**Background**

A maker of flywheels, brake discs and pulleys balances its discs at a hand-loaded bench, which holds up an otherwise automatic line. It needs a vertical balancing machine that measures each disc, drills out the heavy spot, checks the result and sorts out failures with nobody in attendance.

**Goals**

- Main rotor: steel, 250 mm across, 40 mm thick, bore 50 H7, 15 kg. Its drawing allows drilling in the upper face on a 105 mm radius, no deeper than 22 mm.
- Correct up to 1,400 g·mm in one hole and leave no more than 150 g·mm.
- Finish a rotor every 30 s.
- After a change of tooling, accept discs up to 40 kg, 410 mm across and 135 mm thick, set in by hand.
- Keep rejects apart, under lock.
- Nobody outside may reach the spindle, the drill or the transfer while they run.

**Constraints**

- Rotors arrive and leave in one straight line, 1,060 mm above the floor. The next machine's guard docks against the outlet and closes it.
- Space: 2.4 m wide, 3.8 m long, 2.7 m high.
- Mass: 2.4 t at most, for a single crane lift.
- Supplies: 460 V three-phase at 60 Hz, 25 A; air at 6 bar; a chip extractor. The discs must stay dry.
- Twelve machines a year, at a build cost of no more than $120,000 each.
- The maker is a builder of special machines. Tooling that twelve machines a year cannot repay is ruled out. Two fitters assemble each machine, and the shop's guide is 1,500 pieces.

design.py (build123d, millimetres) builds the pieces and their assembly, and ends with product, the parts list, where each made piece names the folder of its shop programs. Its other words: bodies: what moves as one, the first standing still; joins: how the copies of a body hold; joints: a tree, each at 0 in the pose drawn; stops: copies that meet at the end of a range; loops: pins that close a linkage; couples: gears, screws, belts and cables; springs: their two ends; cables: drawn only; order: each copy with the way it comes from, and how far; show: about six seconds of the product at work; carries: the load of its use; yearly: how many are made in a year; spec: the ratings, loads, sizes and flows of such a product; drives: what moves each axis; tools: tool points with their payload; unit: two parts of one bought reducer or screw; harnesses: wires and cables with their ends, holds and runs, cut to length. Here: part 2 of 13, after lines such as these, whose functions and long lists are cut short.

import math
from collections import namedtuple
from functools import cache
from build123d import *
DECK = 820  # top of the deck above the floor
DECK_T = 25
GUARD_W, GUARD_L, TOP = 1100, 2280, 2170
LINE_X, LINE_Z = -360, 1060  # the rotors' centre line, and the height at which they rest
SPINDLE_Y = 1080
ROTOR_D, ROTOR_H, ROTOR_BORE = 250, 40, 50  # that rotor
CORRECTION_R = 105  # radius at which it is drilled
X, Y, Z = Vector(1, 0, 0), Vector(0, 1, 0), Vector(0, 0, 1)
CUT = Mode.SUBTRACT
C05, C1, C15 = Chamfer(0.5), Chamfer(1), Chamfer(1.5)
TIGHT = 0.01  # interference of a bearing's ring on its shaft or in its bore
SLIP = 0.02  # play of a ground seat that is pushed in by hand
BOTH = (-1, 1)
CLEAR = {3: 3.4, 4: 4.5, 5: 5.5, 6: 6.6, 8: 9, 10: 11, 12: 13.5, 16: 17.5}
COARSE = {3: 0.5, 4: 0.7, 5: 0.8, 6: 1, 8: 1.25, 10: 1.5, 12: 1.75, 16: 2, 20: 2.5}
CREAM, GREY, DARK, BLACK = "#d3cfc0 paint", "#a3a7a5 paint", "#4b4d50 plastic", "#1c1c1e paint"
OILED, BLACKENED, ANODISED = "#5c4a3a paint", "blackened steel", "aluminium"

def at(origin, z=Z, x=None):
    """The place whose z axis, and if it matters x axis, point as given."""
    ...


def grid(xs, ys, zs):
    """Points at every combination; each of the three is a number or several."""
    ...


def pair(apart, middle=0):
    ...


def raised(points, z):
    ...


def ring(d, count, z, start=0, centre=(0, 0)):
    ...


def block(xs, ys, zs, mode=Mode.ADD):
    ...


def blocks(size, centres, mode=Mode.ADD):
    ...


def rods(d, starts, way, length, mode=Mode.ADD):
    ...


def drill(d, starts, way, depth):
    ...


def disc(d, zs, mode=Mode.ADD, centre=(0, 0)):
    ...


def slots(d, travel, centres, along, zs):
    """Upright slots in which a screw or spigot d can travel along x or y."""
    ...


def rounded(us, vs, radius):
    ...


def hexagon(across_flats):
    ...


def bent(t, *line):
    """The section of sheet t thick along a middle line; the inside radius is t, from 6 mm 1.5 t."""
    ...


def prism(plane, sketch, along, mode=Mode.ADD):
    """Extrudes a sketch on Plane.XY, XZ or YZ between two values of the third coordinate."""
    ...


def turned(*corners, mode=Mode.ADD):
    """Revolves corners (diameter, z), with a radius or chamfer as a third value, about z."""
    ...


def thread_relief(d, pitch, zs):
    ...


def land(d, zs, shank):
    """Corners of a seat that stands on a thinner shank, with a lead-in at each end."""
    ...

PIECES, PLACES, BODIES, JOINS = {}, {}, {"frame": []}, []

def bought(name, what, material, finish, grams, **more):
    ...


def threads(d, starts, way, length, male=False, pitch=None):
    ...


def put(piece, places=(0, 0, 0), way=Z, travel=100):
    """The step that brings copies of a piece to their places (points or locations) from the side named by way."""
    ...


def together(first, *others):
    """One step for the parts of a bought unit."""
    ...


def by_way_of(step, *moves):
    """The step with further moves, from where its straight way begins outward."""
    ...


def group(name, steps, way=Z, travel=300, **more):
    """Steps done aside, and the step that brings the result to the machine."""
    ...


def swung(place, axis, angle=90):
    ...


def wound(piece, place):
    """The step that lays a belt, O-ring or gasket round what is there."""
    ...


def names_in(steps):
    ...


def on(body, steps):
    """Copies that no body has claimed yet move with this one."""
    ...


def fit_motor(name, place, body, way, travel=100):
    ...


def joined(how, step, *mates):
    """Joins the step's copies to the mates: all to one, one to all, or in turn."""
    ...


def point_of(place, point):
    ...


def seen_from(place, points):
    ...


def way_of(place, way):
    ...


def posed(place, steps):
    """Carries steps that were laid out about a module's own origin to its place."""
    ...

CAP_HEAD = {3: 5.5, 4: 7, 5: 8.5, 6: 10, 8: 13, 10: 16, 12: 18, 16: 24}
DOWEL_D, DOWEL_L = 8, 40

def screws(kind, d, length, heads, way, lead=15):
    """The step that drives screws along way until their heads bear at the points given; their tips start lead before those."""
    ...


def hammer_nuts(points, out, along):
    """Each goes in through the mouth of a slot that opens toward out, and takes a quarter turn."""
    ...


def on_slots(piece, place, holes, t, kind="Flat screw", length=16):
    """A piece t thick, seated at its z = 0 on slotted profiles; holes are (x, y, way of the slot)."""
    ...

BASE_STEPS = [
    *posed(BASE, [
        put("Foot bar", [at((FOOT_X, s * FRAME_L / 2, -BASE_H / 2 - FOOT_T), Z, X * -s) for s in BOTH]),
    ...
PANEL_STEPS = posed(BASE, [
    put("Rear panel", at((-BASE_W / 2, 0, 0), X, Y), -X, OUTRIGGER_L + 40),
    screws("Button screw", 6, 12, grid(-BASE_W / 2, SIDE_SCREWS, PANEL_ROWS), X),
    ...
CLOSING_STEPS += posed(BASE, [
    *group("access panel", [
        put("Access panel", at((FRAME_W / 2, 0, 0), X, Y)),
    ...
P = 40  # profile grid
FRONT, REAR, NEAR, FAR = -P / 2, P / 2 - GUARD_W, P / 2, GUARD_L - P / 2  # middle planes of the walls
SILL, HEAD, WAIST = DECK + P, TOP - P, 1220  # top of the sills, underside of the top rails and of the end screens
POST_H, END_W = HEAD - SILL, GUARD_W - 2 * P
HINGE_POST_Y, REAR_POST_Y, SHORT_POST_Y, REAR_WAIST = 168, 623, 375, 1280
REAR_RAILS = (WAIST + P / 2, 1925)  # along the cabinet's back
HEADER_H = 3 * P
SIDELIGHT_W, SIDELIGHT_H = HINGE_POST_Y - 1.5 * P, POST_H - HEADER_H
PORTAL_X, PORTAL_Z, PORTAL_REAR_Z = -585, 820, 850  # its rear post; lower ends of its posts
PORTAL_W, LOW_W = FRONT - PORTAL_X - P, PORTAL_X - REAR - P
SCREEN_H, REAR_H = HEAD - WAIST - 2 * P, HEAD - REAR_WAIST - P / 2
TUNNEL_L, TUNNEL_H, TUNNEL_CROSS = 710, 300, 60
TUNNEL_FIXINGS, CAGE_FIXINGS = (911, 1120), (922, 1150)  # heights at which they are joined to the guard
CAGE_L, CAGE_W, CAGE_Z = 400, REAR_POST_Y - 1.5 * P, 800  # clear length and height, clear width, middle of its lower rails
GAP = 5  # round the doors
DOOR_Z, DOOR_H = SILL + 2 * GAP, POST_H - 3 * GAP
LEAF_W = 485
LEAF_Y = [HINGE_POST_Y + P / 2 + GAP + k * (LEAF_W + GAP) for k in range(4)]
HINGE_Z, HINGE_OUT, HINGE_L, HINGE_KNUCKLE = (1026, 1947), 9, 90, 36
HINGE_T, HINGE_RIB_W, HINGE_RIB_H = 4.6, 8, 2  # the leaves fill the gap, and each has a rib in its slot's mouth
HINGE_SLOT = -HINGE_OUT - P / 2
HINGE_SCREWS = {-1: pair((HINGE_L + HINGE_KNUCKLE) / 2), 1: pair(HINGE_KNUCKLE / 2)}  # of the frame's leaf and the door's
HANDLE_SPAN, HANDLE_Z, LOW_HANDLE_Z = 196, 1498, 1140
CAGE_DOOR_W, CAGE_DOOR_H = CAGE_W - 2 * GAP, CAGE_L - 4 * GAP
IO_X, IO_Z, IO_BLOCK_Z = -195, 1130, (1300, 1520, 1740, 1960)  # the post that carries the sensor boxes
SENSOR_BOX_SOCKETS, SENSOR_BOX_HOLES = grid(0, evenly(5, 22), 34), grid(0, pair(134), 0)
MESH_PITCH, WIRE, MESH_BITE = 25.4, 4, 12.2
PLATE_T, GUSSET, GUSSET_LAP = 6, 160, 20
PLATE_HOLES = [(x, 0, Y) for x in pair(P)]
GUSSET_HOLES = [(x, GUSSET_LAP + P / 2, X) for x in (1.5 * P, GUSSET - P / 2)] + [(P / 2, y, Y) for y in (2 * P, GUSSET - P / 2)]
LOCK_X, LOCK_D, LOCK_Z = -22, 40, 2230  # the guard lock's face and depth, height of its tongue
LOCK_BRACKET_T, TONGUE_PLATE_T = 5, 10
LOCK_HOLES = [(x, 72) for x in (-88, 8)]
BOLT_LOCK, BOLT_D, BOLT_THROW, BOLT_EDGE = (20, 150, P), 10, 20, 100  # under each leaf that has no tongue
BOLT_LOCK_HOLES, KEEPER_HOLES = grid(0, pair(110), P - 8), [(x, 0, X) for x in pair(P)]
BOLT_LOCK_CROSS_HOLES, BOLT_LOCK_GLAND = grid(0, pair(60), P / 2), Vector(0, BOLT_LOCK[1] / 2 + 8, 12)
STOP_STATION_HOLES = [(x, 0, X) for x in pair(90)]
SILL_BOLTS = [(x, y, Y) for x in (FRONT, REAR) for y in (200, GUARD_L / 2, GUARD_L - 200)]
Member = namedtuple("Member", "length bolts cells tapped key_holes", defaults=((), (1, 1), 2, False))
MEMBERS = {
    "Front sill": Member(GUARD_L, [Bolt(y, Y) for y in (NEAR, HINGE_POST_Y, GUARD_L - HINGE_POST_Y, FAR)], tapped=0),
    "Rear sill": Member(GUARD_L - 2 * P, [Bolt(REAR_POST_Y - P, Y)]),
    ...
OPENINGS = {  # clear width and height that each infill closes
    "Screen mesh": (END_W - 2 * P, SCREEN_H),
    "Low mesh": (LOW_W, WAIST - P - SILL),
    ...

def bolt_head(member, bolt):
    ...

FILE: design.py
for opening, (wide, high) in OPENINGS.items():
    if opening.endswith("mesh"):
        bought(opening, f"welded wire mesh 25.4 x 4, PVC coated, cut to {wide + 2 * MESH_BITE:g} x {high + 2 * MESH_BITE:g}", "steel", "#161616 plastic",
            round(wide * high * 0.005))
    else:
        bought(opening + " gasket", f"panel gasket for slot 8 and 6 mm panes, {2 * (wide + high) + 80:g} long", "rubber EPDM", "#34363a rubber",
            round((wide + high) * 0.15))
bought("Corner connector", "three-way corner connector 40, die-cast", "zinc", BLACK, 120)
bought("Corner cap", "cap for corner connector 40", "PA6", "black plastic", 10)
bought("Post cap", "end cap for profile 40 x 80", "PA6", "black plastic", 14)
for part, grams in (("Hinge frame leaf", 145), ("Hinge door leaf", 85)):
    bought(part, "heavy gap hinge for profile 40, 90 long, for a drive-in pin", "stainless steel 304", "stainless steel", grams)
bought("Hinge pin", "drive-in hinge pin 8 x 90", "steel", "zinc steel", 38)
bought("Door handle", "bow handle, 196 centres, M8", "aluminium", ANODISED, 165, threads=threads(8, grid(pair(HANDLE_SPAN), 0, 0), Z, 22))
bought("Guard lock", "guard locking switch 125 x 137 x 40, 2 NC, 24 V solenoid, 2000 N, with cable", "PBT", "black plastic", 420)
bought("Lock tongue", "tongue for guard locking switch", "stainless steel", "stainless steel", 45, threads=threads(5, grid(pair(30), 0, 0), -Z, 8))
for part, grams in (("Bolt lock case", 480), ("Bolt lock shaft", 30)):
    bought(part, "guard locking bolt, thrown by a spring, drawn by a 24 V solenoid actuator, 3000 N, bolt and keeper monitored on two channels",
           "stainless steel", "stainless steel", grams)
bought("Bolt keeper", "coded keeper for guard locking bolt", "stainless steel", "stainless steel", 290)
bought("Stop station", "emergency stop button in a housing for profile 40, 2 NC, 24 V, IP65, with cable", "PBT", "#c0281e plastic", 135)
bought("Sensor box", "sensor distribution box, 4 x M12, 24 V, IP67", "PBT", "black plastic", 150)


def along_x(x, y, z):
    return at((x, y, z), X, Y)


def along_y(x, y, z):
    return at((x, y, z), Y, -X)


def about_face(x, y, z):
    return at((x, y, z), Z, -X)


def both_sides(y, z):
    return [Pos(0, y, z), about_face(0, y, z)]


def through_bolts(steps, sizes):
    """The steps that drive the bolts of the profiles in steps: M8 into a core or handle, M6 into a hammer nut or handle."""
    heads = {}
    for name in names_in(steps):
        member = MEMBERS.get(name.rpartition("-")[0], Member(0))
        for bolt in (bolt for bolt in member.bolts if bolt.d in sizes):
            way = tuple(round(c) for c in way_of(PLACES[name], bolt.way))
            heads.setdefault((bolt.d, way), []).append(point_of(PLACES[name], bolt_head(member, bolt)))
    return [screws("Cap screw", d, {8: 45, 6: 35}[d], points, Vector(way), {8: 15, 6: 50}[d]) for (d, way), points in heads.items()]


def bolted(*steps, sizes=(8,)):
    return [*steps, *through_bolts(list(steps), sizes)]


def corner(centre, toward):
    """A connector whose three profiles run toward the point given, its screws and its cap."""
    sx, sy, sz = (math.copysign(1, b - a) for a, b in zip(centre, toward))
    connector = put("Corner connector", way=-Z, travel=50)
    return posed(at(centre, Z * sz, X * sx if sx * sy * sz > 0 else Y * sy), [
        connector,
        *[screws("Button screw", 8, 25, [way * (P / 2 - PLATE_T)], way) for way in (X, Y, Z)],
        joined("press", put("Corner cap", way=-Z, travel=50), *connector["put"]),
    ])


def infill(name, place):
    """Mesh, or a pane in its gasket, slid down two upright slots."""
    travel = OPENINGS[name][1] + HEADER_H + P
    if name.endswith("mesh"):
        return [put(name, place, Z, travel)]
    sheet = put(name + " pane", place)
    return group(sheet["put"][0] + " in its gasket", [sheet, wound(name + " gasket", place)], Z, travel)


def leaf(rail, stiles, filling, *fittings):
    """A framed panel in the plane x = 0, from its lower corner toward +y."""
    w, h = MEMBERS[rail].length, MEMBERS[stiles[0]].length + 2 * P
    return bolted(
        put(rail, along_y(0, 0, P / 2)),
        *[put(stile, (0, y, P)) for stile, y in zip(stiles, (P / 2, w - P / 2))],
        *infill(filling, at((0, w / 2, h / 2), X, Y)),
        put(rail, at((0, 0, h - P / 2), Y, X)),
        *fittings,
        sizes=(8, 6),
    )


def plates(out, *centres):
    return [step for centre in centres for step in on_slots("Joining plate", at(centre, out, Z.cross(out)), PLATE_HOLES, PLATE_T)]


def hinge_leaves(side, hinges):
    """The frame's (-1) or the door's (1) leaves of hinges, screwed into the slots that face the gap."""
    piece, zs = "Hinge door leaf" if side > 0 else "Hinge frame leaf", HINGE_SCREWS[side]
    return [step for place in hinges for step in posed(place, [
        *hammer_nuts(grid(HINGE_SLOT, side * GAP / 2, zs), Y * -side, Z),
        put(piece, way=Y * -side, travel=30),
        screws("Flat screw", 6, 16, grid(HINGE_SLOT, side * (GAP / 2 - HINGE_T), zs), Y * side),
    ])]


def hinge_pins(hinges):
    leaves = [name for hinge in hinges for name, place in PLACES.items() if name.startswith("Hinge frame leaf") and place.position == hinge.position]
    return joined("press", put("Hinge pin", [Pos(hinge.position) for hinge in hinges], Z, HINGE_L + 5), *leaves)


def tongue(y):
    return [
        *on_slots("Tongue plate", at((0, y, DOOR_Z + DOOR_H - P / 2), X, Y), [(x, 0, X) for x in pair(34)], TONGUE_PLATE_T, "Cap screw", 20),
        put("Lock tongue", at((0, y, LOCK_Z), X, Y), Z, 40),
        screws("Cap screw", 5, 16, grid(TONGUE_PLATE_T, pair(30, y), LOCK_Z), -X),
    ]


def guard_lock(y):
    return [
        *on_slots("Lock bracket", Pos(FRONT, y, TOP), [(0, v, Y) for v in (-85, -45)], LOCK_BRACKET_T, "Button screw"),
        put("Guard lock", at((LOCK_X - LOCK_D, y, LOCK_Z), X, Y), X),
        screws("Cap screw", 6, 45, [(LOCK_X, y + u, LOCK_Z + v) for u, v in LOCK_HOLES], -X),
    ]


def keeper(door):
    """On the door's lower rail."""
    place = BOLT_LOCKS[door] * at((BOLT_LOCK[0] / 2, 0, 1.5 * P + 2 * GAP), -X, -Y)
    *nuts, eye, fixing = on_slots("Bolt keeper", place, KEEPER_HOLES, BOLT_LOCK[0] / 2, "Cap screw", 20)
    return [*nuts, {**eye, "from": Z}, fixing]


def stop_station(place):
    return on_slots("Stop station", place, STOP_STATION_HOLES, 6, "Button screw")


def gussets(y, inward):
    """Plates on the upper and lower corner of a folding leaf's free edge; one of the two is turned over."""
    steps = []
    for z, up in ((DOOR_Z - GUSSET_LAP, Z), (DOOR_Z + DOOR_H + GUSSET_LAP, -Z)):
        tip, face = Vector(0, y, z), inward.cross(up)
        holes = [(tip + inward * u + up * v, Y if slot == X else Z) for u, v, slot in GUSSET_HOLES]
        steps += [*[step for hole, slot in holes for step in hammer_nuts([hole], X, slot)],
                  put("Door gusset", at(tip + X * PLATE_T * (face.X < 0), face, inward), X, 30),
                  screws("Button screw", 6, 16, [hole + X * PLATE_T for hole, _ in holes], -X, 35)]
    return steps


def door_leaf(k, stiles, handle=None):
    rail, filling = ("Narrow door rail", "Narrow door") if k == 3 else ("Door rail", "Door")
    fittings = [put("Door handle", at((P / 2, *handle), X, Z), X)] if handle else []
    return posed(Pos(FRONT, LEAF_Y[k], DOOR_Z), leaf(rail, stiles, filling, *fittings))


GUARD_MIDDLE = (-GUARD_W / 2, GUARD_L / 2, WAIST)
CAGE_XS, CAGE_YS, CAGE_ZS = (REAR - 2 * P - CAGE_L, REAR - P), (NEAR, REAR_POST_Y), (CAGE_Z, CAGE_Z + CAGE_L + P)
CAGE_MIDDLE = tuple(sum(v) / 2 for v in (CAGE_XS, CAGE_YS, CAGE_ZS))
NEAR_HINGES = [at((HINGE_OUT, LEAF_Y[0] - GAP / 2, z), Z, X) for z in HINGE_Z]
FAR_HINGES = [at((HINGE_OUT, GUARD_L - LEAF_Y[0] + GAP / 2, z), -Z, X) for z in HINGE_Z]
NEAR_FOLDS = [at((-P - HINGE_OUT, LEAF_Y[1] - GAP / 2, z), -Z, -X) for z in HINGE_Z]
FAR_FOLDS = [at((-P - HINGE_OUT, LEAF_Y[3] - GAP / 2, z), Z, -X) for z in HINGE_Z]
CAGE_HINGES = [at((CAGE_XS[0] - P / 2 - HINGE_OUT, P + CAGE_W - GAP / 2, z), Z, -X) for z in pair(210, CAGE_MIDDLE[2])]
LOCK_Y, BOLT_Y = LEAF_Y[1] - 42, (LEAF_Y[1] + LEAF_W - BOLT_EDGE, LEAF_Y[2] + BOLT_EDGE, LEAF_Y[3] + BOLT_EDGE)
FRONT_LOCKS = {door: Pos(-P - BOLT_LOCK[0] / 2, y, DECK) for door, y in zip(("near folding leaf", "far folding leaf", "far door"), BOLT_Y)}
BOLT_LOCK_SCREWS = [point for place in FRONT_LOCKS.values() for point in seen_from(place, BOLT_LOCK_HOLES)]
BOLT_LOCKS = {**FRONT_LOCKS, "cage door": Pos(CAGE_XS[0] - (P + BOLT_LOCK[0]) / 2, 120, CAGE_Z - P / 2)}

GUARD_STEPS = [
    *group("guard frame", [
        *bolted(
            put("Rear sill", along_y(REAR, P, DECK + P / 2)),
            put("Rear post", (REAR, REAR_POST_Y, SILL)),
            put("Reject lintel", along_y(REAR, P, REAR_WAIST), -Y),
            put("Screen stile", (REAR, SHORT_POST_Y, HEAD - REAR_H)),
            *infill("Narrow mesh", at((REAR, (SHORT_POST_Y + REAR_POST_Y) / 2, HEAD - (REAR_H + HEADER_H) / 2), X, Y)),
            put("Rear header", along_y(REAR, SHORT_POST_Y + P / 2, HEAD - HEADER_H / 2), Z, 150),
            put("Rear rail", [along_y(REAR, REAR_POST_Y + P / 2, z) for z in REAR_RAILS], Y),
        ),
        *bolted(
            put("Near corner post", (REAR, NEAR, SILL), -Y),
            put("Far corner post", (REAR, FAR, SILL), Y),
            *infill("Rear mesh", at((REAR, (NEAR + SHORT_POST_Y) / 2, HEAD - REAR_H / 2), X, Y)),
            put("Rear top rail", along_y(REAR, P, HEAD + P / 2)),
            put("End sill", [along_x(REAR + P / 2, y, DECK + P / 2) for y in (NEAR, FAR)], X),
            put("Outfeed post", (PORTAL_X, P, SILL)),
            put("Infeed post", (PORTAL_X, FAR, SILL)),
            put("Low mesh", [at(((REAR + PORTAL_X) / 2, y, (SILL + WAIST - P) / 2), -Y, X) for y in (NEAR, FAR)], Z, POST_H + P),
            put("Low rail", [along_x(REAR + P / 2, y, WAIST - P / 2) for y in (NEAR, FAR)], Z, POST_H),
            put("Front sill", along_y(FRONT, 0, DECK + P / 2), X),
            put("Front post", [(FRONT, NEAR, SILL), about_face(FRONT, HINGE_POST_Y, SILL), (FRONT, GUARD_L - HINGE_POST_Y, SILL),
                about_face(FRONT, FAR, SILL)]),
            *[step for y in pair(GUARD_L - 2 * P - SIDELIGHT_W, GUARD_L / 2) for step in infill("Sidelight", at((FRONT, y, SILL + SIDELIGHT_H / 2), X, Y))],
            put("Front header", [along_y(FRONT, y, HEAD - HEADER_H / 2) for y in (P, GUARD_L - P - SIDELIGHT_W)], Z, 150),
            put("Front top rail", along_y(FRONT, P, HEAD + P / 2)),
            put("End top rail", [along_x(REAR + P / 2, y, HEAD + P / 2) for y in (NEAR, FAR)]),
        ),
        *[step for centre in grid((FRONT, REAR), (NEAR, FAR), HEAD + P / 2) + grid(REAR, (NEAR, FAR), DECK + P / 2) for step in corner(centre, GUARD_MIDDLE)],
        *[step for x, y, along in SILL_BOLTS for step in hammer_nuts([(x, y, DECK)], -Z, along)],
    ], Z, 1700),
    screws("Cap screw", 6, 35, [(x, y, DECK - DECK_T) for x, y, _ in SILL_BOLTS], Z),
    *[step for end, y, out in (("near", NEAR, -Y), ("far", FAR, Y)) for step in (
        *group(end + " screen", posed(at((-P, y, WAIST), Z, Y), leaf("Screen rail", ["Screen stile"] * 2, "Screen mesh")), out),
        *plates(out, *[(x, y + out.Y * P / 2, z) for x, z in ((-P, 1945), (-P, 1549), (P - GUARD_W, 1901), (P - GUARD_W, 1470))]))],
    *hammer_nuts(grid(IO_X, P, (WAIST + P / 2, HEAD + P / 2)), Y, X),
    *bolted(put("Sensor post", (IO_X, 2 * P, IO_Z), Y, 30), sizes=(6,)),
    *[step for z in IO_BLOCK_Z for step in on_slots(
        "Sensor box", at((IO_X - P / 2, 2.5 * P, z), -X, -Y), [(u, v, Y) for u, v, _ in SENSOR_BOX_HOLES], 6, "Button screw")],
]
PORTAL = [
    put("Portal beam", along_x(PORTAL_X + P / 2, -P, WAIST + P / 2)),
    put("Portal front post", (FRONT, -P, PORTAL_Z), X),
    put("Portal rear post", (PORTAL_X, -P, PORTAL_REAR_Z), -X),
    joined("press", put("Post cap", grid((FRONT, PORTAL_X), -P, WAIST + P)), "Portal front post-1", "Portal rear post-1"),
    put("Cage rail", (FRONT - P, -1.5 * P, PORTAL_Z), -Y),  # the jamb
    *plates(-Y, (-P, -2 * P, 1142), (-P, -2 * P, 916)),
    *on_slots("Outfeed bracket", at((-P, -2 * P, PORTAL_Z + 28), -Y, X), PLATE_HOLES, 3, "Button screw", 12),
]
PORTAL_STEPS = [
    *hammer_nuts([(PORTAL_X, 0, PORTAL_REAR_Z + bolt.z) for bolt in MEMBERS["Portal rear post"].bolts if bolt.d == 6], -Y, Z),
    *group("portal", [*PORTAL, *through_bolts(PORTAL, [8])], -Y),
    *through_bolts(PORTAL, [6]),
    *plates(X, (0, 0, 1033), (0, 0, 911)),
]
TUNNEL_TOP = SILL + TUNNEL_H + P / 2


def tunnel_sills():
    """Two more top rails, upside down; only their end bolts are used."""
    rail, places = MEMBERS["Tunnel top rail"], [along_y(x, GUARD_L, DECK + P / 2) * Rot(Z=180) for x in (FRONT, PORTAL_X)]
    heads = [point_of(place, bolt_head(rail, bolt)) for place in places for bolt in rail.bolts[:2]]
    return [put("Tunnel top rail", places, -Z), screws("Cap screw", 8, 45, heads, Z, 15)]


TUNNEL_STEPS = [
    *group("infeed tunnel", [*bolted(
        put("Tunnel top rail", along_y(FRONT, GUARD_L, TUNNEL_TOP)),
        put("Tunnel cross rail", [along_x(PORTAL_X + P / 2, GUARD_L + y, TUNNEL_TOP) for y in (TUNNEL_CROSS, TUNNEL_L - TUNNEL_CROSS)], -X),
        put("Tunnel roof mesh", ((FRONT + PORTAL_X) / 2, GUARD_L + TUNNEL_L / 2, TUNNEL_TOP), -X, PORTAL_W + P),
        put("Tunnel top rail", at((PORTAL_X, GUARD_L + TUNNEL_L, TUNNEL_TOP), -Y, X), -X),
        put("Tunnel stile", grid((FRONT, PORTAL_X), (GUARD_L + P / 2, GUARD_L + TUNNEL_L - P / 2), SILL), -Z),
        put("Tunnel mesh", [at((x, GUARD_L + TUNNEL_L / 2, SILL + TUNNEL_H / 2), X, Y) for x in (FRONT, PORTAL_X)], -Z, TUNNEL_H + P),
    ), *tunnel_sills(), *hammer_nuts(grid(PORTAL_X, GUARD_L, TUNNEL_FIXINGS), -Y, Z)], Y, 900),
    *through_bolts({"put": ["Infeed post-1"]}, [6]),
    *plates(X, *grid(0, GUARD_L, TUNNEL_FIXINGS)),
    *stop_station(at((-150, GUARD_L + TUNNEL_L - TUNNEL_CROSS + P / 2, TUNNEL_TOP), Y, -X)),
]
CAGE_STEPS = [
    *group("reject cage", [
        put("Cage rail", [along_x(CAGE_XS[0] + P / 2, y, CAGE_Z) for y in CAGE_YS]),
        put("Cage roof mesh", (*CAGE_MIDDLE[:2], CAGE_Z), -X, CAGE_L + 2 * P),  # a second one is the floor
        *[put("Cage cross rail", along_y(x, P, CAGE_Z), X * s) for x, s in zip(CAGE_XS, BOTH)],
        put("Cage rail", [at(foot, Z, Y) for foot in grid(CAGE_XS, CAGE_YS, CAGE_Z + P / 2)]),
        put("Cage mesh", [at((CAGE_MIDDLE[0], y, CAGE_MIDDLE[2]), -Y, X) for y in CAGE_YS], Z, CAGE_L + P),
        put("Cage rail", [along_x(CAGE_XS[0] + P / 2, y, CAGE_ZS[1]) for y in CAGE_YS]),
        put("Cage roof mesh", (*CAGE_MIDDLE[:2], CAGE_ZS[1]), -X, CAGE_L + 2 * P),
        *[put("Cage cross rail", along_y(x, P, CAGE_ZS[1]), X * s) for x, s in zip(CAGE_XS, BOTH)],
        *[step for centre in grid(CAGE_XS, CAGE_YS, CAGE_ZS) for step in corner(centre, CAGE_MIDDLE)],
        *hammer_nuts(grid(-GUARD_W, REAR_POST_Y, CAGE_FIXINGS), X, Z),
    ], -X),
    *through_bolts({"put": ["Rear post-1"]}, [6]),
    *plates(-Y, (-GUARD_W, 0, CAGE_FIXINGS[0])),
    *on_slots("Joining plate", at((P - GUARD_W, REAR_POST_Y + P / 2, REAR_RAILS[1]), X, Y), [(-P / 2, 0, Y), (P / 2, 0, X)], PLATE_T),
    *hammer_nuts(seen_from(BOLT_LOCKS["cage door"] * Pos(BOLT_LOCK[0] / 2, 0), BOLT_LOCK_CROSS_HOLES), -X, Y),
    *stop_station(at((CAGE_XS[0] - P / 2, 220, CAGE_ZS[1]), -X, Y)),
    *hinge_leaves(-1, CAGE_HINGES),
    *on("cage door", group("cage door", [
        *posed(about_face(CAGE_XS[0], P + CAGE_W - GAP, CAGE_Z + P / 2 + 2 * GAP), leaf(
            "Cage door rail", ["Tunnel stile", "Cage handle stile"], "Cage door mesh",
            put("Panel handle", at((P / 2, CAGE_DOOR_W - P / 2, CAGE_DOOR_H / 2), X, Z), X))),
        *hinge_leaves(1, CAGE_HINGES),
    ], -X, 100, turn=swung(CAGE_HINGES[0], -Z))),
    hinge_pins(CAGE_HINGES),
]
DOOR_STEPS = [
    *guard_lock(LOCK_Y),
    *hinge_leaves(-1, NEAR_HINGES + FAR_HINGES),
    *on("near door", group("near doors", [
        *door_leaf(0, ["Door stile", "Handle stile"], (LEAF_W - P / 2, HANDLE_Z - DOOR_Z)),
        *tongue(LOCK_Y), *hinge_leaves(1, NEAR_HINGES), *hinge_leaves(-1, NEAR_FOLDS),
        *on("near folding leaf", group("near folding leaf", [
            *door_leaf(1, ["Door stile"] * 2), *gussets(LEAF_Y[1] + LEAF_W, -Y), *keeper("near folding leaf"), *hinge_leaves(1, NEAR_FOLDS)], Y)),
        hinge_pins(NEAR_FOLDS),
    ], X, 100, turn=swung(NEAR_HINGES[0], -Z))),
    *on("far door", group("far doors", [
        *door_leaf(3, ["Handle stile", "Door stile"], (P / 2, HANDLE_Z - DOOR_Z)),
        *hinge_leaves(1, FAR_HINGES), *hinge_leaves(-1, FAR_FOLDS),
        *on("far folding leaf", group("far folding leaf", [
            *door_leaf(2, ["Low handle stile", "Door stile"], (P / 2, LOW_HANDLE_Z - DOOR_Z)), *gussets(LEAF_Y[2], Y),
            *keeper("far folding leaf"), *hinge_leaves(1, FAR_FOLDS)], -Y)),
        hinge_pins(FAR_FOLDS), *keeper("far door"),
    ], X, 100, turn=swung(FAR_HINGES[0], Z))),
    hinge_pins(NEAR_HINGES + FAR_HINGES),
    *[by_way_of(fit_motor("Bolt lock", place, door + " bolt", way, 125), Z * 100, X * -40, Z * 1500)
      for (door, place), way in zip(FRONT_LOCKS.items(), (-Y, Y, Y))],
    screws("Cap screw", 6, 45, BOLT_LOCK_SCREWS, -Z),
    fit_motor("Bolt lock", BOLT_LOCKS["cage door"], "cage door bolt", -X),
    screws("Cap screw", 6, 20, seen_from(BOLT_LOCKS["cage door"], BOLT_LOCK_CROSS_HOLES), X),
    *on("cage door", keeper("cage door")),
]


# ---------------------------------------------------------------- bought drive parts, at catalogue sizes

Servo = namedtuple("Servo", "square bolts screw spigot spigot_h flange shaft shaft_l key length")
SERVO_80 = Servo(80, 90, 6, 70, 3, 8, 19, 35, 6, 112)
SERVO_80_BRAKE = SERVO_80._replace(length=190)
SERVO_130 = Servo(130, 145, 8, 110, 6, 12, 22, 55, 8, 156)
Belt = namedtuple("Belt", "pitch width land back groove")  # land: inside the pitch line; back: outside it
HTD_5M, HTD_8M = Belt(5, 15, 0.57, 1.2, 2.1), Belt(8, 20, 0.69, 1.9, 3.4)
KEYS = {3: (3, 1.8, 1.4), 5: (5, 3, 2.3), 6: (6, 3.5, 2.8), 8: (7, 4, 3.3), 10: (8, 5, 3.3)}  # DIN 6885, by width: height, depth in shaft and hub
SWITCH_GROOVE, SWITCH_L, SWITCHES = 5, 30, {}
bought("Cylinder switch", "reed switch for a cylinder's groove, 24 V, with spring clip and flexible 3-core lead", "PA6", "black plastic", 2)


def keyway(d, width, zs, mode=CUT):
    """The key of a shaft d, toward +y, or its room in a hub."""
    height, in_shaft, in_hub = KEYS[width]
    block(width, (d / 2 - in_shaft, d / 2 + (in_hub if mode == CUT else height - in_shaft)), zs, mode)


def servo_case(s):
    """The flange's face lies on z = 0, the plugs face +y."""
    with BuildPart() as case:
        prism(Plane.XY, rounded(s.square, s.square, s.square / 16), (24 - s.length, 0))
        drill(CAP_HEAD[s.screw] + 4, ring(s.bolts, 4, -s.flange, 45), -Z, s.length)
        blocks((s.square / 6, s.square / 6, s.length), grid(pair(0.95 * s.square), pair(0.95 * s.square), -s.flange - s.length / 2), CUT)
        disc(0.9 * min(s.square, 100), (-s.length, 24 - s.length))  # encoder cover
        disc(s.spigot - 0.03, (0, s.spigot_h))
        rods(22, grid(pair(28), s.square / 2, 42 - s.length), Y, 22)  # power and feedback plugs
        drill(CLEAR[s.screw], ring(s.bolts, 4, 0, 45), -Z, s.flange)
        disc(s.shaft + 0.1, (-0.7 * s.length, s.spigot_h), CUT)
    return case.part


def motor_shaft(d, out, key, inside):
    with BuildPart() as shaft:
        disc(d, (-inside, out))
        keyway(d, key, (0.3 * out, 0.9 * out), Mode.ADD)
    return shaft.part


def servo_shaft(s):
    return motor_shaft(s.shaft, s.shaft_l, s.key, 0.7 * s.length - 0.1)


def pitch_d(belt, teeth):
    return belt.pitch * teeth / math.pi


def pulley(belt, teeth, bore, key):
    """The belt runs about z = 0; the hub, with a set screw from -y, stands toward +z."""
    over, half = pitch_d(belt, teeth) - 2 * belt.land, belt.width / 2 + 0.5
    with BuildPart() as wheel:
        with BuildSketch(Plane.XY.offset(-half)):
            Circle(over / 2)
            with PolarLocations(over / 2, teeth):
                SlotOverall(2 * belt.groove, 0.62 * belt.pitch, mode=CUT)
        extrude(amount=2 * half)
        rods(over + 6, [(0, 0, half), (0, 0, -half - 1.5)], Z, 1.5)
        disc(bore + 18, (half, half + 11.5))
        disc(bore, 60, CUT)
        keyway(bore, key, 60)
        drill(5, [(0, 0, half + 6.5)], -Y, bore / 2 + 9)
    return wheel.part


def buy_pulley(name, belt, teeth, bore, key):
    bought(name, f"timing pulley HTD {belt.pitch}M, {teeth} teeth, {belt.width} mm belt, bore {bore}, keyway {key}", "steel", BLACKENED,
           round(0.006 * pitch_d(belt, teeth) ** 2 * belt.width), threads=threads(5, [(0, -bore / 2, belt.width / 2 + 7)], -Y, 9))


def fit_pulley(name, place, way, belt, teeth, bore, key, moves=()):
    pulley, screw = posed(place, [put(name, way=way, travel=90), screws("Set screw", 5, 8, [(0, -bore / 2 - 8, belt.width / 2 + 7)], Y, 6)])
    return [by_way_of(pulley, *moves) if moves else pulley, screw]


def belt_centres(belt, teeth, other_teeth, length):
    d1, d2 = pitch_d(belt, teeth), pitch_d(belt, other_teeth)
    free = length - math.pi * (d1 + d2) / 2
    return round((free + math.sqrt(free**2 - 2 * (d1 - d2) ** 2)) / 4, 1)


def belt_side(r1, r2, centres):
    """What a taut line encloses round two wheels, the first at the origin and the second on +x."""
    lean = math.asin((r1 - r2) / centres)
    with BuildSketch() as inside:
        with BuildLine():
            ends = [(x + r * math.sin(lean), s * r * math.cos(lean)) for x, r in ((0, r1), (centres, r2)) for s in BOTH]
            ThreePointArc(ends[1], (-r1, 0), ends[0])
            Line(ends[0], ends[2])
            ThreePointArc(ends[2], (centres + r2, 0), ends[3])
            Line(ends[3], ends[1])
        make_face()
    return inside.sketch


def timing_belt(belt, teeth, other_teeth, centres):  # without its teeth
    r1, r2 = pitch_d(belt, teeth) / 2, pitch_d(belt, other_teeth) / 2
    with BuildPart() as loop:
        prism(Plane.XY, belt_side(r1 + belt.back, r2 + belt.back, centres), belt.width)
        prism(Plane.XY, belt_side(r1 - belt.land, r2 - belt.land, centres), belt.width, CUT)
    return loop.part


def bush(bore, outside, length):
    with BuildPart() as tube:
        disc(outside, (0, length))
        disc(bore, (0, length), CUT)
    return tube.part


def ball_bearing_outer(bore, outside, width):
    mid, ball = (bore + outside) / 2, 0.28 * (outside - bore)
    with BuildPart() as race:
        add(bush(mid + 0.6 * ball, outside, width))
        with Locations((0, 0, width / 2)):
            Torus(mid / 2, ball / 2 + 0.02, mode=CUT)
    return race.part


def ball_bearing_inner(bore, outside, width):
    """With its balls and their cage."""
    mid, ball = (bore + outside) / 2, 0.28 * (outside - bore)
    with BuildPart() as race:
        add(bush(bore, mid - 0.6 * ball, width))
        with Locations((0, 0, width / 2 - 0.5)):
            add(bush(mid - 0.3 * ball, mid + 0.3 * ball, 1))
        with Locations(*ring(mid, int(2.2 * mid / ball), width / 2, 10)):
            Sphere(ball / 2)
    return race.part


def grease_nipple(shank=3):
    """Cone head, M6; it seats on z = 0."""
    head = [(d, shank + z) for d, z in ((6, 0), (4, 2), (6.5, 5), (4, 7.5), (0, 7.5))]
    with BuildPart() as cone_head:
        turned((0, -5.5), (6, -5.5), *head)
        prism(Plane.XY, hexagon(7), (0, shank))
    return cone_head.part


def nipple(seat, way):
    """A cone-head grease nipple on a bought part."""
    with Locations(at(seat, way)):
        add(grease_nipple())


def buy_bearing(name, what, grams, inner_share=0.5):
    for part, share in (("outer", 1 - inner_share), ("inner", inner_share)):
        bought(f"{name} {part}", what, "bearing steel 100Cr6", "ground steel", round(grams * share))


def fit_bearing(name, place, turning, way, travel):
    return together(put(name + " outer", place, way, travel), on(turning, put(name + " inner", place)))


def lip_seal(bore, outside, width):
    with BuildPart() as seal:
        turned((bore + 2, 0), (outside, 0), (outside, width), (outside - 4, width), (outside - 4, 2), (bore + 6, 2), (bore + 4, width - 1), (bore, width - 1),
            (bore, width - 2))
    return seal.part


def lock_nut(thread, outside, width):
    with BuildPart() as nut:
        add(bush(thread, outside, width))
        with PolarLocations(outside / 2, 4):
            Box(4, 5, 2 * width, mode=CUT)
    return nut.part


def buy_lock_nut(name, thread, pitch, outside, width, grams):
    bought(name, f"precision lock nut M{thread} x {pitch}, {outside} x {width}, radial screws", "steel", BLACKENED, grams,
        threads=threads(thread, [(0, 0, 0)], Z, width, pitch=pitch))


def buy_servo(name, what, case_grams, shaft_grams):
    bought(name + " case", what, "aluminium and steel", BLACK, case_grams)
    bought(name + " shaft", what, "steel C45", "steel", shaft_grams)


def make_cylinder_switch():
    with BuildPart() as switch:
        block(SWITCH_GROOVE, SWITCH_GROOVE, SWITCH_L)
    return switch.part


def fit_switches(cylinder, x, y, heights):
    """One for each end of the stroke, in a groove that opens toward the cylinder's -x."""
    case, step = cylinder + " case-1", put("Cylinder switch", grid(x, y, heights), -X, 8)
    SWITCHES[cylinder] = step["put"]
    return posed(PLACES[case], joined("clamp", step, case))  # held by a spring clip that isn't drawn


def parallel_key(d, width, length):
    """As it lies in a shaft d along z, toward +y."""
    height, in_shaft, _ = KEYS[width]
    with BuildPart() as key:
        with BuildSketch(Plane.XZ.offset(in_shaft - d / 2)):
            SlotOverall(length, width, rotation=90)
        extrude(amount=-height)
    return key.part


# ---------------------------------------------------------------- measuring head: z from the deck, on the spindle's axis

MEASURING = Pos(LINE_X, SPINDLE_Y, DECK)
UPPER_PLATE = (240, 280, 40)
HEAD_OPENING = (232, 206)
SPACER_D, SPACER_BORE, SPACER_L, SPACER_BOLTS = 200, 172, 100, ring(186, 6, 0, 30)
LOWER_T = 35
RING_D, SLOT_W, WEB_T, WEB_Y = 140, 12, 2, (62, 84)  # the sprung inner ring, the slots round it, the two leaf webs along y
UPPER_SEAT, LOWER_SEAT = 100, 98
CLAMP_WAYS = [Vector(point) for point in ring(2, 4, 0, 135)[:2]]  # two screws hold the cartridge against the sensor's side of the lower ring
SENSOR_X, SENSOR_D, SENSOR_T, LOWER_FLAT = 68, 20, 10, 98
SENSOR_SPIGOT_D, SENSOR_SPIGOT_L, THRUST_L = 5, 3, 55
STOP_SCREW_GAP = 0.1  # a second thrust screw across from each sensor catches the ring before the webs are at two thirds of their yield
SENSOR_Z = (UPPER_PLATE[2] / 2, -SPACER_L - LOWER_T / 2)
SUSPENSION_BOLTS = grid(pair(140), pair(244), 20)
SUSPENSION_DOWELS = [(s * 102, s * 122, -DOWEL_L / 2) for s in BOTH]
CARTRIDGE_BOLTS, CARTRIDGE_FLANGE = ring(120, 4, UPPER_PLATE[2], 45), 12
CARTRIDGE_TOP, CARTRIDGE_END, CARTRIDGE_D, CARTRIDGE_RIM = 72, -260, 96, 134
UPPER_BEARING, ROLLER_BEARING, ROLLER_TIGHT = (50, 80, 20), (40, 80, 19.75), 0.03  # seats n5 and P6; k5 under the cone that the collar sets
UPPER_BEARING_Z, LOWER_BEARING_Z = 25, -215  # the housing's shoulders
SEAL, AIR_SEAL = (60, 80, 8), (45, 62, 7)
SEAL_Z, AIR_Z, AIR_SEAL_GAP = (60, -256), -50, 14
AIR_BORE, AIR_PORT, PORT_DEPTH = 8, (9.73, 0.907), 8.5  # the spindle's air passage; G1/8
LEAK_VENTS = grid(-CARTRIDGE_RIM / 2, 0, (-16, -170))  # let air that passes the pressure seals, and spent grease, out of the bearings' rooms
GREASE_POINTS = grid(CARTRIDGE_D / 2, 0, (56.5, -241))  # each between a bearing and its seal
NIPPLE_SHANK_L, NIPPLE_HOLE_D = 55, 11  # the upper nipple stands out through the shroud without touching it
CLIP_T, CLIP_SLOT, CLIP_GROOVE = 2, 2.15, 65  # DIN 472, bore 62
CLIP_GROOVES = [(AIR_Z + s * AIR_SEAL_GAP, AIR_Z + s * (AIR_SEAL_GAP + CLIP_SLOT)) for s in BOTH]
COLLAR_Z, SPINDLE_BELT_Z, SPINDLE_END, STUB_END = -262, -300, -324, -389
SPINDLE_SHOULDER, PULLEY_SHOULDER = UPPER_BEARING_Z + UPPER_BEARING[2], SPINDLE_BELT_Z + 12
COLLAR_THREAD, COLLAR_RELIEF = (40, 1.5), (COLLAR_Z + 3, COLLAR_Z + 7)
BEARING_SEATS = ((COLLAR_RELIEF[1], LOWER_BEARING_Z + 2), (UPPER_BEARING_Z - 2, SPINDLE_SHOULDER))
AIR_JOURNAL = pair(40, AIR_Z)
NOSE_Z, NOSE_D, NOSE_T, NOSE_BOLTS, RECESS_D, RECESS_Z = 200, 136, 28, ring(118, 4, 0, 45), 90, 113.5
AIR_ROOM_D, AIR_ROOM_Z = 76, 110
SEAT_Z, SEAT_D, SEAT_BORE, ARBOR_GRIP = LINE_Z - DECK, 150, 136, 20
OVERDRAW = 0.5  # without a rotor the piston lands on the recess's floor after this, and the collet spreads 0.13 at most
PISTON_Z, PISTON_T, UNCLAMP = RECESS_Z + OVERDRAW, 20, 4
CARTRIDGE_LANDS = (LOWER_SEAT - SLIP, (-SPACER_L - LOWER_T - 3, -5)), (UPPER_SEAT - SLIP, (-3, UPPER_PLATE[2]))
STEM_D, STEM_TOP, RING_GROOVE = 20, NOSE_Z + 20, (8, 12)
COLLET_Z, COLLET_L, COLLET_SLIT = SEAT_Z + 4, 32, (1, 27)
CONE_D, CONE_L = 42, 12  # two cones of 15 degrees spread the collet
CONE_TIP = CONE_D - 2 * CONE_L * math.tan(math.radians(15))
PIN_D, PIN_SHOULDER, PIN_THREAD, PIN_LAND, PIN_RIM = 16, STEM_TOP - COLLET_Z - COLLET_L, 18, 1.5, (4.5, 7)
SPINDLE_PULLEY, SPINDLE_PINION = (HTD_8M, 72, 35, 10), (HTD_8M, 24, SERVO_130.shaft, SERVO_130.key)
PULLEY_SEAT = SPINDLE_PULLEY[2] - SLIP
SPINDLE_MOTOR_Y = belt_centres(HTD_8M, SPINDLE_PULLEY[1], SPINDLE_PINION[1], 1040)
HANGER_T, HANGER_W, HANGER_Z = 10, 200, -266  # the motor stands on a plate between two hangers
HANGER_SPAN, HANGER_BOLTS = 150, grid(pair(260), pair(140), -DECK_T - HANGER_T)
MOTOR_PLATE_W, MOTOR_PLATE_Y, SPINDLE_TAKE_UP = 220, (-115, round(SPINDLE_MOTOR_Y) + HANGER_W // 2 + 10), 16
BELT_GUARD_T, BELT_GUARD_Z = 3, -331
BELT_GUARD_SCREWS = [grid(s * MOTOR_PLATE_W / 2, (-40, 300), HANGER_Z - HANGER_T / 2) for s in BOTH]
SHROUD_D, SHROUD_BORE, SHROUD_FOOT, SHROUD_Z = SEAT_D - 2, NOSE_D + 4, 204, (UPPER_PLATE[2], 72, NOSE_Z - 3)
SHROUD_SCREWS, SHROUD_FOOT_T = ring(188, 2, UPPER_PLATE[2], 120), 10
SEAT_SENSOR, SEAT_BRACKET_T, SEAT_BRACKET_SCREWS = (0, -CORRECTION_R, SEAT_Z - 1), 5, grid(pair(20), -178, 0)
ENCODER_Z, ENCODER_SCREWS = -343, grid(pair(16), 52, BELT_GUARD_Z)


def flexure(zs, bore, sensor_z):
    """Frees the inner ring but for its two webs, gives it the sensor's flat and centring hole, and the plate the threads of preload and stop screw."""
    z0, z1 = zs
    turned((RING_D, z0), (RING_D + 2 * SLOT_W, z0), (RING_D + 2 * SLOT_W, z1), (RING_D, z1), mode=CUT)
    block(WEB_T + SLOT_W, RING_D + 3 * SLOT_W, zs)
    for x, y, _ in grid(pair(WEB_T + SLOT_W), pair(sum(WEB_Y)), 0):
        prism(Plane.XY, rounded(pair(SLOT_W, x), pair(WEB_Y[1] - WEB_Y[0], y), 2), zs, CUT)
    disc(bore, zs, CUT)
    turned((0, z1), (bore + 2, z1), (bore, z1 - 1), (0, z1 - 1), mode=CUT)  # lead-in
    block((SENSOR_X, RING_D / 2 + 2), 36, zs, CUT)
    drill(SENSOR_SPIGOT_D, [(SENSOR_X, 0, sensor_z)], -X, SENSOR_SPIGOT_L + 1)
    for s in BOTH:
        drill(12, [(s * (RING_D / 2 + 4), 0, sensor_z)], X * s, 60)


def make_upper_suspension_plate():
    w, h, t = UPPER_PLATE
    with BuildPart() as plate:
        prism(Plane.XY, rounded(w, h, 6), (0, t))
        flexure((0, t), UPPER_SEAT, SENSOR_Z[0])
        drill(CLEAR[12], SUSPENSION_BOLTS, -Z, t)
        drill(20, SUSPENSION_BOLTS, Z, t)
        drill(CLEAR[6], SPACER_BOLTS, Z, t)
        drill(11, raised(SPACER_BOLTS, t), -Z, 7)
        drill(6, CARTRIDGE_BOLTS, -Z, 18)
        drill(5, SHROUD_SCREWS, -Z, 16)
        drill(DOWEL_D, raised(SUSPENSION_DOWELS, 0), Z, t)
    return plate.part


def make_lower_suspension_plate():
    with BuildPart() as plate:
        disc(SPACER_D, (-LOWER_T, 0))
        for s in BOTH:
            block((s * LOWER_FLAT, s * SPACER_D), 60, (-LOWER_T, 0), CUT)
        flexure((-LOWER_T, 0), LOWER_SEAT, -LOWER_T / 2)
        drill(CLEAR[6], SPACER_BOLTS, -Z, LOWER_T)
        for way in CLAMP_WAYS:
            mouth = way * SPACER_D / 2 - Z * LOWER_T / 2
            drill(CLEAR[12], [mouth], -way, (SPACER_D - RING_D - SLOT_W) / 2)
            drill(12, [mouth], -way, SPACER_D / 2)
    return plate.part


def make_spacer_tube():
    with BuildPart() as tube:
        turned((SPACER_BORE, 0), (SPACER_D, 0, C05), (SPACER_D, SPACER_L, C05), (SPACER_BORE, SPACER_L))
        drill(6, SPACER_BOLTS + raised(SPACER_BOLTS, SPACER_L - 18), Z, 18)
        drill(24, [(0, 0, SPACER_L + AIR_Z)], -X, SPACER_D)
    return tube.part

def make_force_sensor():
    """Its spigot keeps it in place when a knock takes the preload off."""
    with BuildPart() as sensor:
        disc(SENSOR_D, (0, SENSOR_T))
        disc(SENSOR_SPIGOT_D - 0.1, (-SENSOR_SPIGOT_L, 0))
    return sensor.part


def make_thrust_screw():
    """Its hardened ball swivels in a seat of the screw, and bears with a flat on z = 0."""
    with BuildPart() as screw:
        turned((0, 0), (7.2, 0), (8.5, 2), (12, 3.5), (12, THRUST_L), (0, THRUST_L))
        prism(Plane.XY, hexagon(6), (THRUST_L - 5, THRUST_L), CUT)
    return screw.part


def make_chip_shroud():
    """Stands on the fixed part of the upper plate and ends under the arbor's rim; it covers slots and sensor, and touches nothing that is sprung."""
    foot, shoulder, top = SHROUD_Z
    with BuildPart() as shroud:
        turned((SPACER_BORE, foot), (SHROUD_FOOT, foot), (SHROUD_FOOT, foot + SHROUD_FOOT_T, C1), (SPACER_BORE + 6, foot + SHROUD_FOOT_T),
               (SPACER_BORE + 6, shoulder - 3), (SHROUD_D, shoulder + 12), (SHROUD_D, top, C05),
               (SHROUD_BORE, top), (SHROUD_BORE, shoulder - 5), (SPACER_BORE, shoulder - 5, 1))
        drill(CLEAR[5], SHROUD_SCREWS, Z, SHROUD_FOOT_T)
        drill(NIPPLE_HOLE_D, GREASE_POINTS[:1], X, SHROUD_FOOT / 2)
    return shroud.part


def make_seat_sensor_bracket():
    """Holds a part sensor under the rotor's rim, which sees it only when it lies on the arbor's seat, or on the reject track."""
    t, top, web = SEAT_BRACKET_T, SEAT_SENSOR[2] - 14 + SEAT_BRACKET_T / 2, -UPPER_PLATE[1] / 2 - 10
    with BuildPart() as bracket:
        prism(Plane.YZ, bent(t, (web - 42, t / 2), (web, t / 2), (web, top), (SEAT_SENSOR[1] + 16, top)), 40)
        drill(12, [SEAT_SENSOR], -Z, 20)  # M12 x 1
        drill(CLEAR[6], SEAT_BRACKET_SCREWS, Z, t)
    return bracket.part


def make_spindle_housing():
    """Both bearings and their seals go in from the ends; two circlips hold the air seals against the pressure between them."""
    top, seat = UPPER_PLATE[2], ROLLER_BEARING[1] - ROLLER_TIGHT
    lands = [(d, z) for d, zs in CARTRIDGE_LANDS for z in zs]
    outside = [(CARTRIDGE_D, CARTRIDGE_END, C1), (CARTRIDGE_D, lands[0][1] - 2), *lands, (CARTRIDGE_RIM, top, C05),
               (CARTRIDGE_RIM, top + CARTRIDGE_FLANGE, C05), (CARTRIDGE_D, top + CARTRIDGE_FLANGE, 1), (CARTRIDGE_D, CARTRIDGE_TOP, C1)]
    inside = [(seat, CARTRIDGE_TOP, C1), (seat, UPPER_BEARING_Z), (70, UPPER_BEARING_Z), (70, AIR_Z + 30), (AIR_SEAL[1], AIR_Z + 22),
              (AIR_SEAL[1], AIR_Z - 22), (70, AIR_Z - 30), (70, LOWER_BEARING_Z), (seat, LOWER_BEARING_Z), (seat, CARTRIDGE_END, C1)]
    with BuildPart() as housing:
        turned(*outside, *inside)
        for groove in CLIP_GROOVES:
            disc(CLIP_GROOVE, groove, CUT)
        drill(CLEAR[6], CARTRIDGE_BOLTS, Z, CARTRIDGE_FLANGE)
        drill(AIR_PORT[0], [(0, 0, AIR_Z)], -X, 60)
        drill(4, LEAK_VENTS, X, CARTRIDGE_RIM / 2)
        drill(6, GREASE_POINTS, -X, 10)
    return housing.part


def make_seal_circlip():
    with BuildPart() as clip:
        disc(CLIP_GROOVE - 0.06, (0, CLIP_T))
        disc(56.5, (0, CLIP_T), CUT, (0, -1.3))
        rods(7, grid(pair(15), -27.5, 0), Z, CLIP_T)
        block(8, (-CLIP_GROOVE, 0), (0, CLIP_T), CUT)
        drill(2.5, grid(pair(15), -27.5, 0), Z, CLIP_T)
    return clip.part


def make_spindle():
    """Steps down from the nose, so that each seat passes freely through what lies above it; its body dips into the housing as a labyrinth."""
    d, seat, (lower, upper) = ROLLER_BEARING[0], UPPER_BEARING[0] + ROLLER_TIGHT, BEARING_SEATS
    tail = [(0, STUB_END), (12, STUB_END, C05), (12, SPINDLE_END, 1), (PULLEY_SEAT, SPINDLE_END, C1), (PULLEY_SEAT, PULLEY_SHOULDER),
            (d, PULLEY_SHOULDER, C1), (d, lower[0])]
    shaft = [(d + TIGHT, lower[0]), *land(d + TIGHT, lower, d - 1)[2:], (d - 1, AIR_JOURNAL[0] - 12), *land(AIR_SEAL[0], AIR_JOURNAL, AIR_SEAL[0] - 1)[1:],
             (AIR_SEAL[0] - 1, upper[0] - 6), (seat, upper[0]), (seat, upper[1], 1)]
    neck = [(58, SPINDLE_SHOULDER), (58, SPINDLE_SHOULDER + 3), (SEAL[0], SPINDLE_SHOULDER + 10), (SEAL[0], CARTRIDGE_TOP - 3, 1), (79, CARTRIDGE_TOP - 3),
            (79, CARTRIDGE_TOP + 1, 1), (106, CARTRIDGE_TOP + 1, C1)]
    nose = [(106, NOSE_Z - NOSE_T, 1.5), (NOSE_D, NOSE_Z - NOSE_T, C1), (NOSE_D, NOSE_Z, C05), (RECESS_D, NOSE_Z, C1), (RECESS_D, RECESS_Z, 1),
            (AIR_ROOM_D, RECESS_Z), (AIR_ROOM_D, AIR_ROOM_Z, 1), (0, AIR_ROOM_Z)]
    with BuildPart() as spindle:
        turned(*tail, *shaft, *neck, *nose)
        thread_relief(*COLLAR_THREAD, COLLAR_RELIEF)
        disc(AIR_BORE, (AIR_Z - 8, RECESS_Z), CUT)
        drill(5, [(0, -d, AIR_Z)], Y, 2 * d)
        drill(8, raised(NOSE_BOLTS, NOSE_Z), -Z, NOSE_T)
        add(Pos(0, 0, SPINDLE_BELT_Z - 5) * make_spindle_key(), mode=CUT)
    return spindle.part


def make_spindle_key():
    return parallel_key(*SPINDLE_PULLEY[2:], 28)


def make_roller_bearing_outer():
    with BuildPart() as cup:
        turned((65, 0), (80, 0), (80, 16), (73, 16))
    return cup.part


def make_roller_bearing_inner():
    """The cone with its two ribs, and the rollers between them."""
    bore, _, width = ROLLER_BEARING
    with BuildPart() as cone:
        turned((bore, 1.75), (52, 1.75), (52, 3.8), (49, 4.2), (53.4, 16.7), (58, 16.2), (58, width), (bore, width, C15))
        with PolarLocations(28.55, 17, 5):
            with Locations(Pos(0, 0, 2.9) * Rot(Y=11.9)):
                Cone(4.5, 5, 13.4, align=(Align.CENTER, Align.CENTER, Align.MIN))
    return cone.part


def make_upper_bearing_outer():
    with BuildPart() as cup:
        turned((69, 0), (80, 0), (80, 15.5), (77, 15.5))
    return cup.part


def make_upper_bearing_inner():
    bore, _, width = UPPER_BEARING
    with BuildPart() as cone:
        turned((bore, 0), (61, 0), (61, 3.3), (58.8, 3.7), (64.1, 16.1), (68, 15.7), (68, width), (bore, width, C15))
        with PolarLocations(32.12, 23, 5):
            with Locations(Pos(0, 0, 2.9) * Rot(Y=13.1)):
                Cone(3, 3.3, 13, align=(Align.CENTER, Align.CENTER, Align.MIN))
    return cone.part


def make_spindle_seal():
    return lip_seal(*SEAL)


def make_air_seal():
    return lip_seal(*AIR_SEAL)


def make_preload_spacer():
    length = LOWER_BEARING_Z - ROLLER_BEARING[2] - COLLAR_Z
    with BuildPart() as spacer:
        turned((40.05, 0, C05), (SEAL[0], 0, C05), (SEAL[0], length - 10), (52, length - 3), (52, length), (40.05, length, C05))
    return spacer.part


def make_preload_collar():
    return lock_nut(40, 58, 14)


def make_air_fitting():
    """A G1/8 nipple with a push-in end for 6 mm tube."""
    with BuildPart() as fitting:
        turned((5, 0), (9.73, 0), (9.73, 64), (13, 64), (13, 84), (6, 84), (6, 68), (5, 68))
        prism(Plane.XY, hexagon(14), (64, 74))
        disc(5, (0, 84), CUT)
    return fitting.part


def make_release_piston():
    """Air below it lifts the pull pin against the disc springs on its stem."""
    d, stem, top = RECESS_D - 0.1, STEM_D - 0.05, STEM_TOP - PISTON_Z
    with BuildPart() as piston:
        turned((0, 0), (d, 0, C1), (d, PISTON_T, C05), (stem, PISTON_T), (stem, top, C05), (0, top))
        turned(*[(size, z) for size, ends in ((RECESS_D - 5, RING_GROOVE), (RECESS_D, RING_GROOVE[::-1])) for z in ends], mode=CUT)
        drill(12, [(0, 0, top)], -Z, PIN_THREAD + 8)
    return piston.part


def make_piston_ring():
    with BuildPart() as seal:
        Torus(RECESS_D / 2 - 1.25, 1.5)
    return seal.part


def make_disc_spring_stack():
    """30 springs in series, at 40% of their travel; unclamping takes them to 50%."""
    count, t = 30, 1.5
    pitch = (NOSE_Z - PISTON_Z - PISTON_T) / count
    inner = [corner for k in range(0, count, 2) for corner in ((20.4, k * pitch + t), (39, (k + 1) * pitch), (20.4, (k + 2) * pitch - t))]
    outer = [corner for k in range(0, count, 2) for corner in ((40, (k + 1) * pitch - t), (40, (k + 1) * pitch + t), (21.4, (k + 2) * pitch))]
    with BuildPart() as stack:
        turned((20.4, 0), (21.4, 0), *outer, (20.4, count * pitch), *reversed(inner))
    return stack.part


def make_arbor_base():
    """Pilots in the spindle's recess."""
    seat, cone, stop = SEAT_Z - NOSE_Z, COLLET_Z - NOSE_Z, STEM_TOP - NOSE_Z + UNCLAMP
    with BuildPart() as base:
        turned((STEM_D, 0), (60, 0, 1), (60, -5), (RECESS_D - 0.01, -5, C05), (RECESS_D - 0.01, 0, 1), (SEAT_D, 0, C15), (SEAT_D, seat, C05),
               (CONE_D, seat), (CONE_D, cone), (CONE_TIP, cone + CONE_L), (PIN_D, cone + CONE_L, C05), (PIN_D, stop), (STEM_D, stop, 0.6))
        turned((CONE_D, seat), (CONE_D, seat - 3, 1), (SEAT_BORE, seat - 3, 1), (SEAT_BORE, seat), mode=CUT)
        drill(CLEAR[8], NOSE_BOLTS, Z, seat)
        drill(14, raised(NOSE_BOLTS, ARBOR_GRIP), Z, seat)
        drill(5, grid(pair(52), 0, 0), Z, seat)  # vent the spring room; two, for balance
    return base.part


def make_collet():
    """Slit from each end in turn, so that both cones spread it."""
    width, depth = COLLET_SLIT
    with BuildPart() as collet:
        turned((CONE_D, 0), (ROTOR_BORE - 0.04, 0), (ROTOR_BORE - 0.04, COLLET_L - 2), (ROTOR_BORE - 2, COLLET_L), (CONE_D, COLLET_L),
               (CONE_TIP, COLLET_L - CONE_L), (CONE_TIP, CONE_L))
        for z, start in ((0, 0), (COLLET_L, 45)):
            with Locations(*[Pos(0, 0, z) * Rot(Z=start + turn) for turn in (0, 90)]):
                Box(2 * ROTOR_BORE, width, 2 * depth, mode=CUT)
    return collet.part


def make_pull_pin():
    """z from the collet's top; its nose leads the rotor on."""
    tip = PIN_SHOULDER - PIN_THREAD
    with BuildPart() as pin:
        turned((0, tip), (12, tip, C1), (12, PIN_SHOULDER), (PIN_D - 0.04, PIN_SHOULDER), (PIN_D - 0.04, -CONE_L, 1), (CONE_TIP, -CONE_L), (CONE_D, 0),
               (CONE_D, PIN_LAND), (48, PIN_RIM[0]), (48, PIN_RIM[1]), (34, 14), (0, 14))
        thread_relief(12, COARSE[12], (PIN_SHOULDER - 4, PIN_SHOULDER))
        drill(4, grid(pair(22), 0, 14), -Z, 6)  # for a pin spanner
    return pin.part


def make_collet_spring():
    return bush(44, 49, COLLET_Z - SEAT_Z + 3)


def make_spindle_pulley():
    return pulley(*SPINDLE_PULLEY)


def make_spindle_pinion():
    return pulley(*SPINDLE_PINION)


def make_spindle_belt():
    return timing_belt(HTD_8M, SPINDLE_PULLEY[1], SPINDLE_PINION[1], SPINDLE_MOTOR_Y)


def make_spindle_motor_case():
    return servo_case(SERVO_130)


def make_spindle_motor_shaft():
    return servo_shaft(SERVO_130)


def make_motor_hanger():
    """Hangs under the deck; its slots let the motor move to tension the belt."""
    top, leg = -DECK_T - HANGER_T / 2, (HANGER_SPAN + HANGER_T) / 2
    with BuildPart() as hanger:
        prism(Plane.XZ, bent(HANGER_T, (leg + 78, top), (leg, top), (leg, HANGER_Z)), HANGER_W)
        slots(CLEAR[10], SPINDLE_TAKE_UP, HANGER_BOLTS, Y, (-DECK_T - HANGER_T, -DECK_T))
    return hanger.part


def make_motor_plate():
    """Carries the motor, and roofs the belt; it stays clear of the spindle, which passes through it."""
    zs, motor = (HANGER_Z - HANGER_T, HANGER_Z), (0, SPINDLE_MOTOR_Y)
    with BuildPart() as plate:
        prism(Plane.XY, rounded(MOTOR_PLATE_W, MOTOR_PLATE_Y, 3), zs)
        disc(SERVO_130.spigot, zs, CUT, motor)
        slots(66, SPINDLE_TAKE_UP, [(0, 0, 0)], Y, zs)
        drill(8, ring(SERVO_130.bolts, 4, HANGER_Z, 45, motor), -Z, HANGER_T)
        for s, holes in zip(BOTH, BELT_GUARD_SCREWS):
            drill(5, holes, X * -s, 14)
    return plate.part
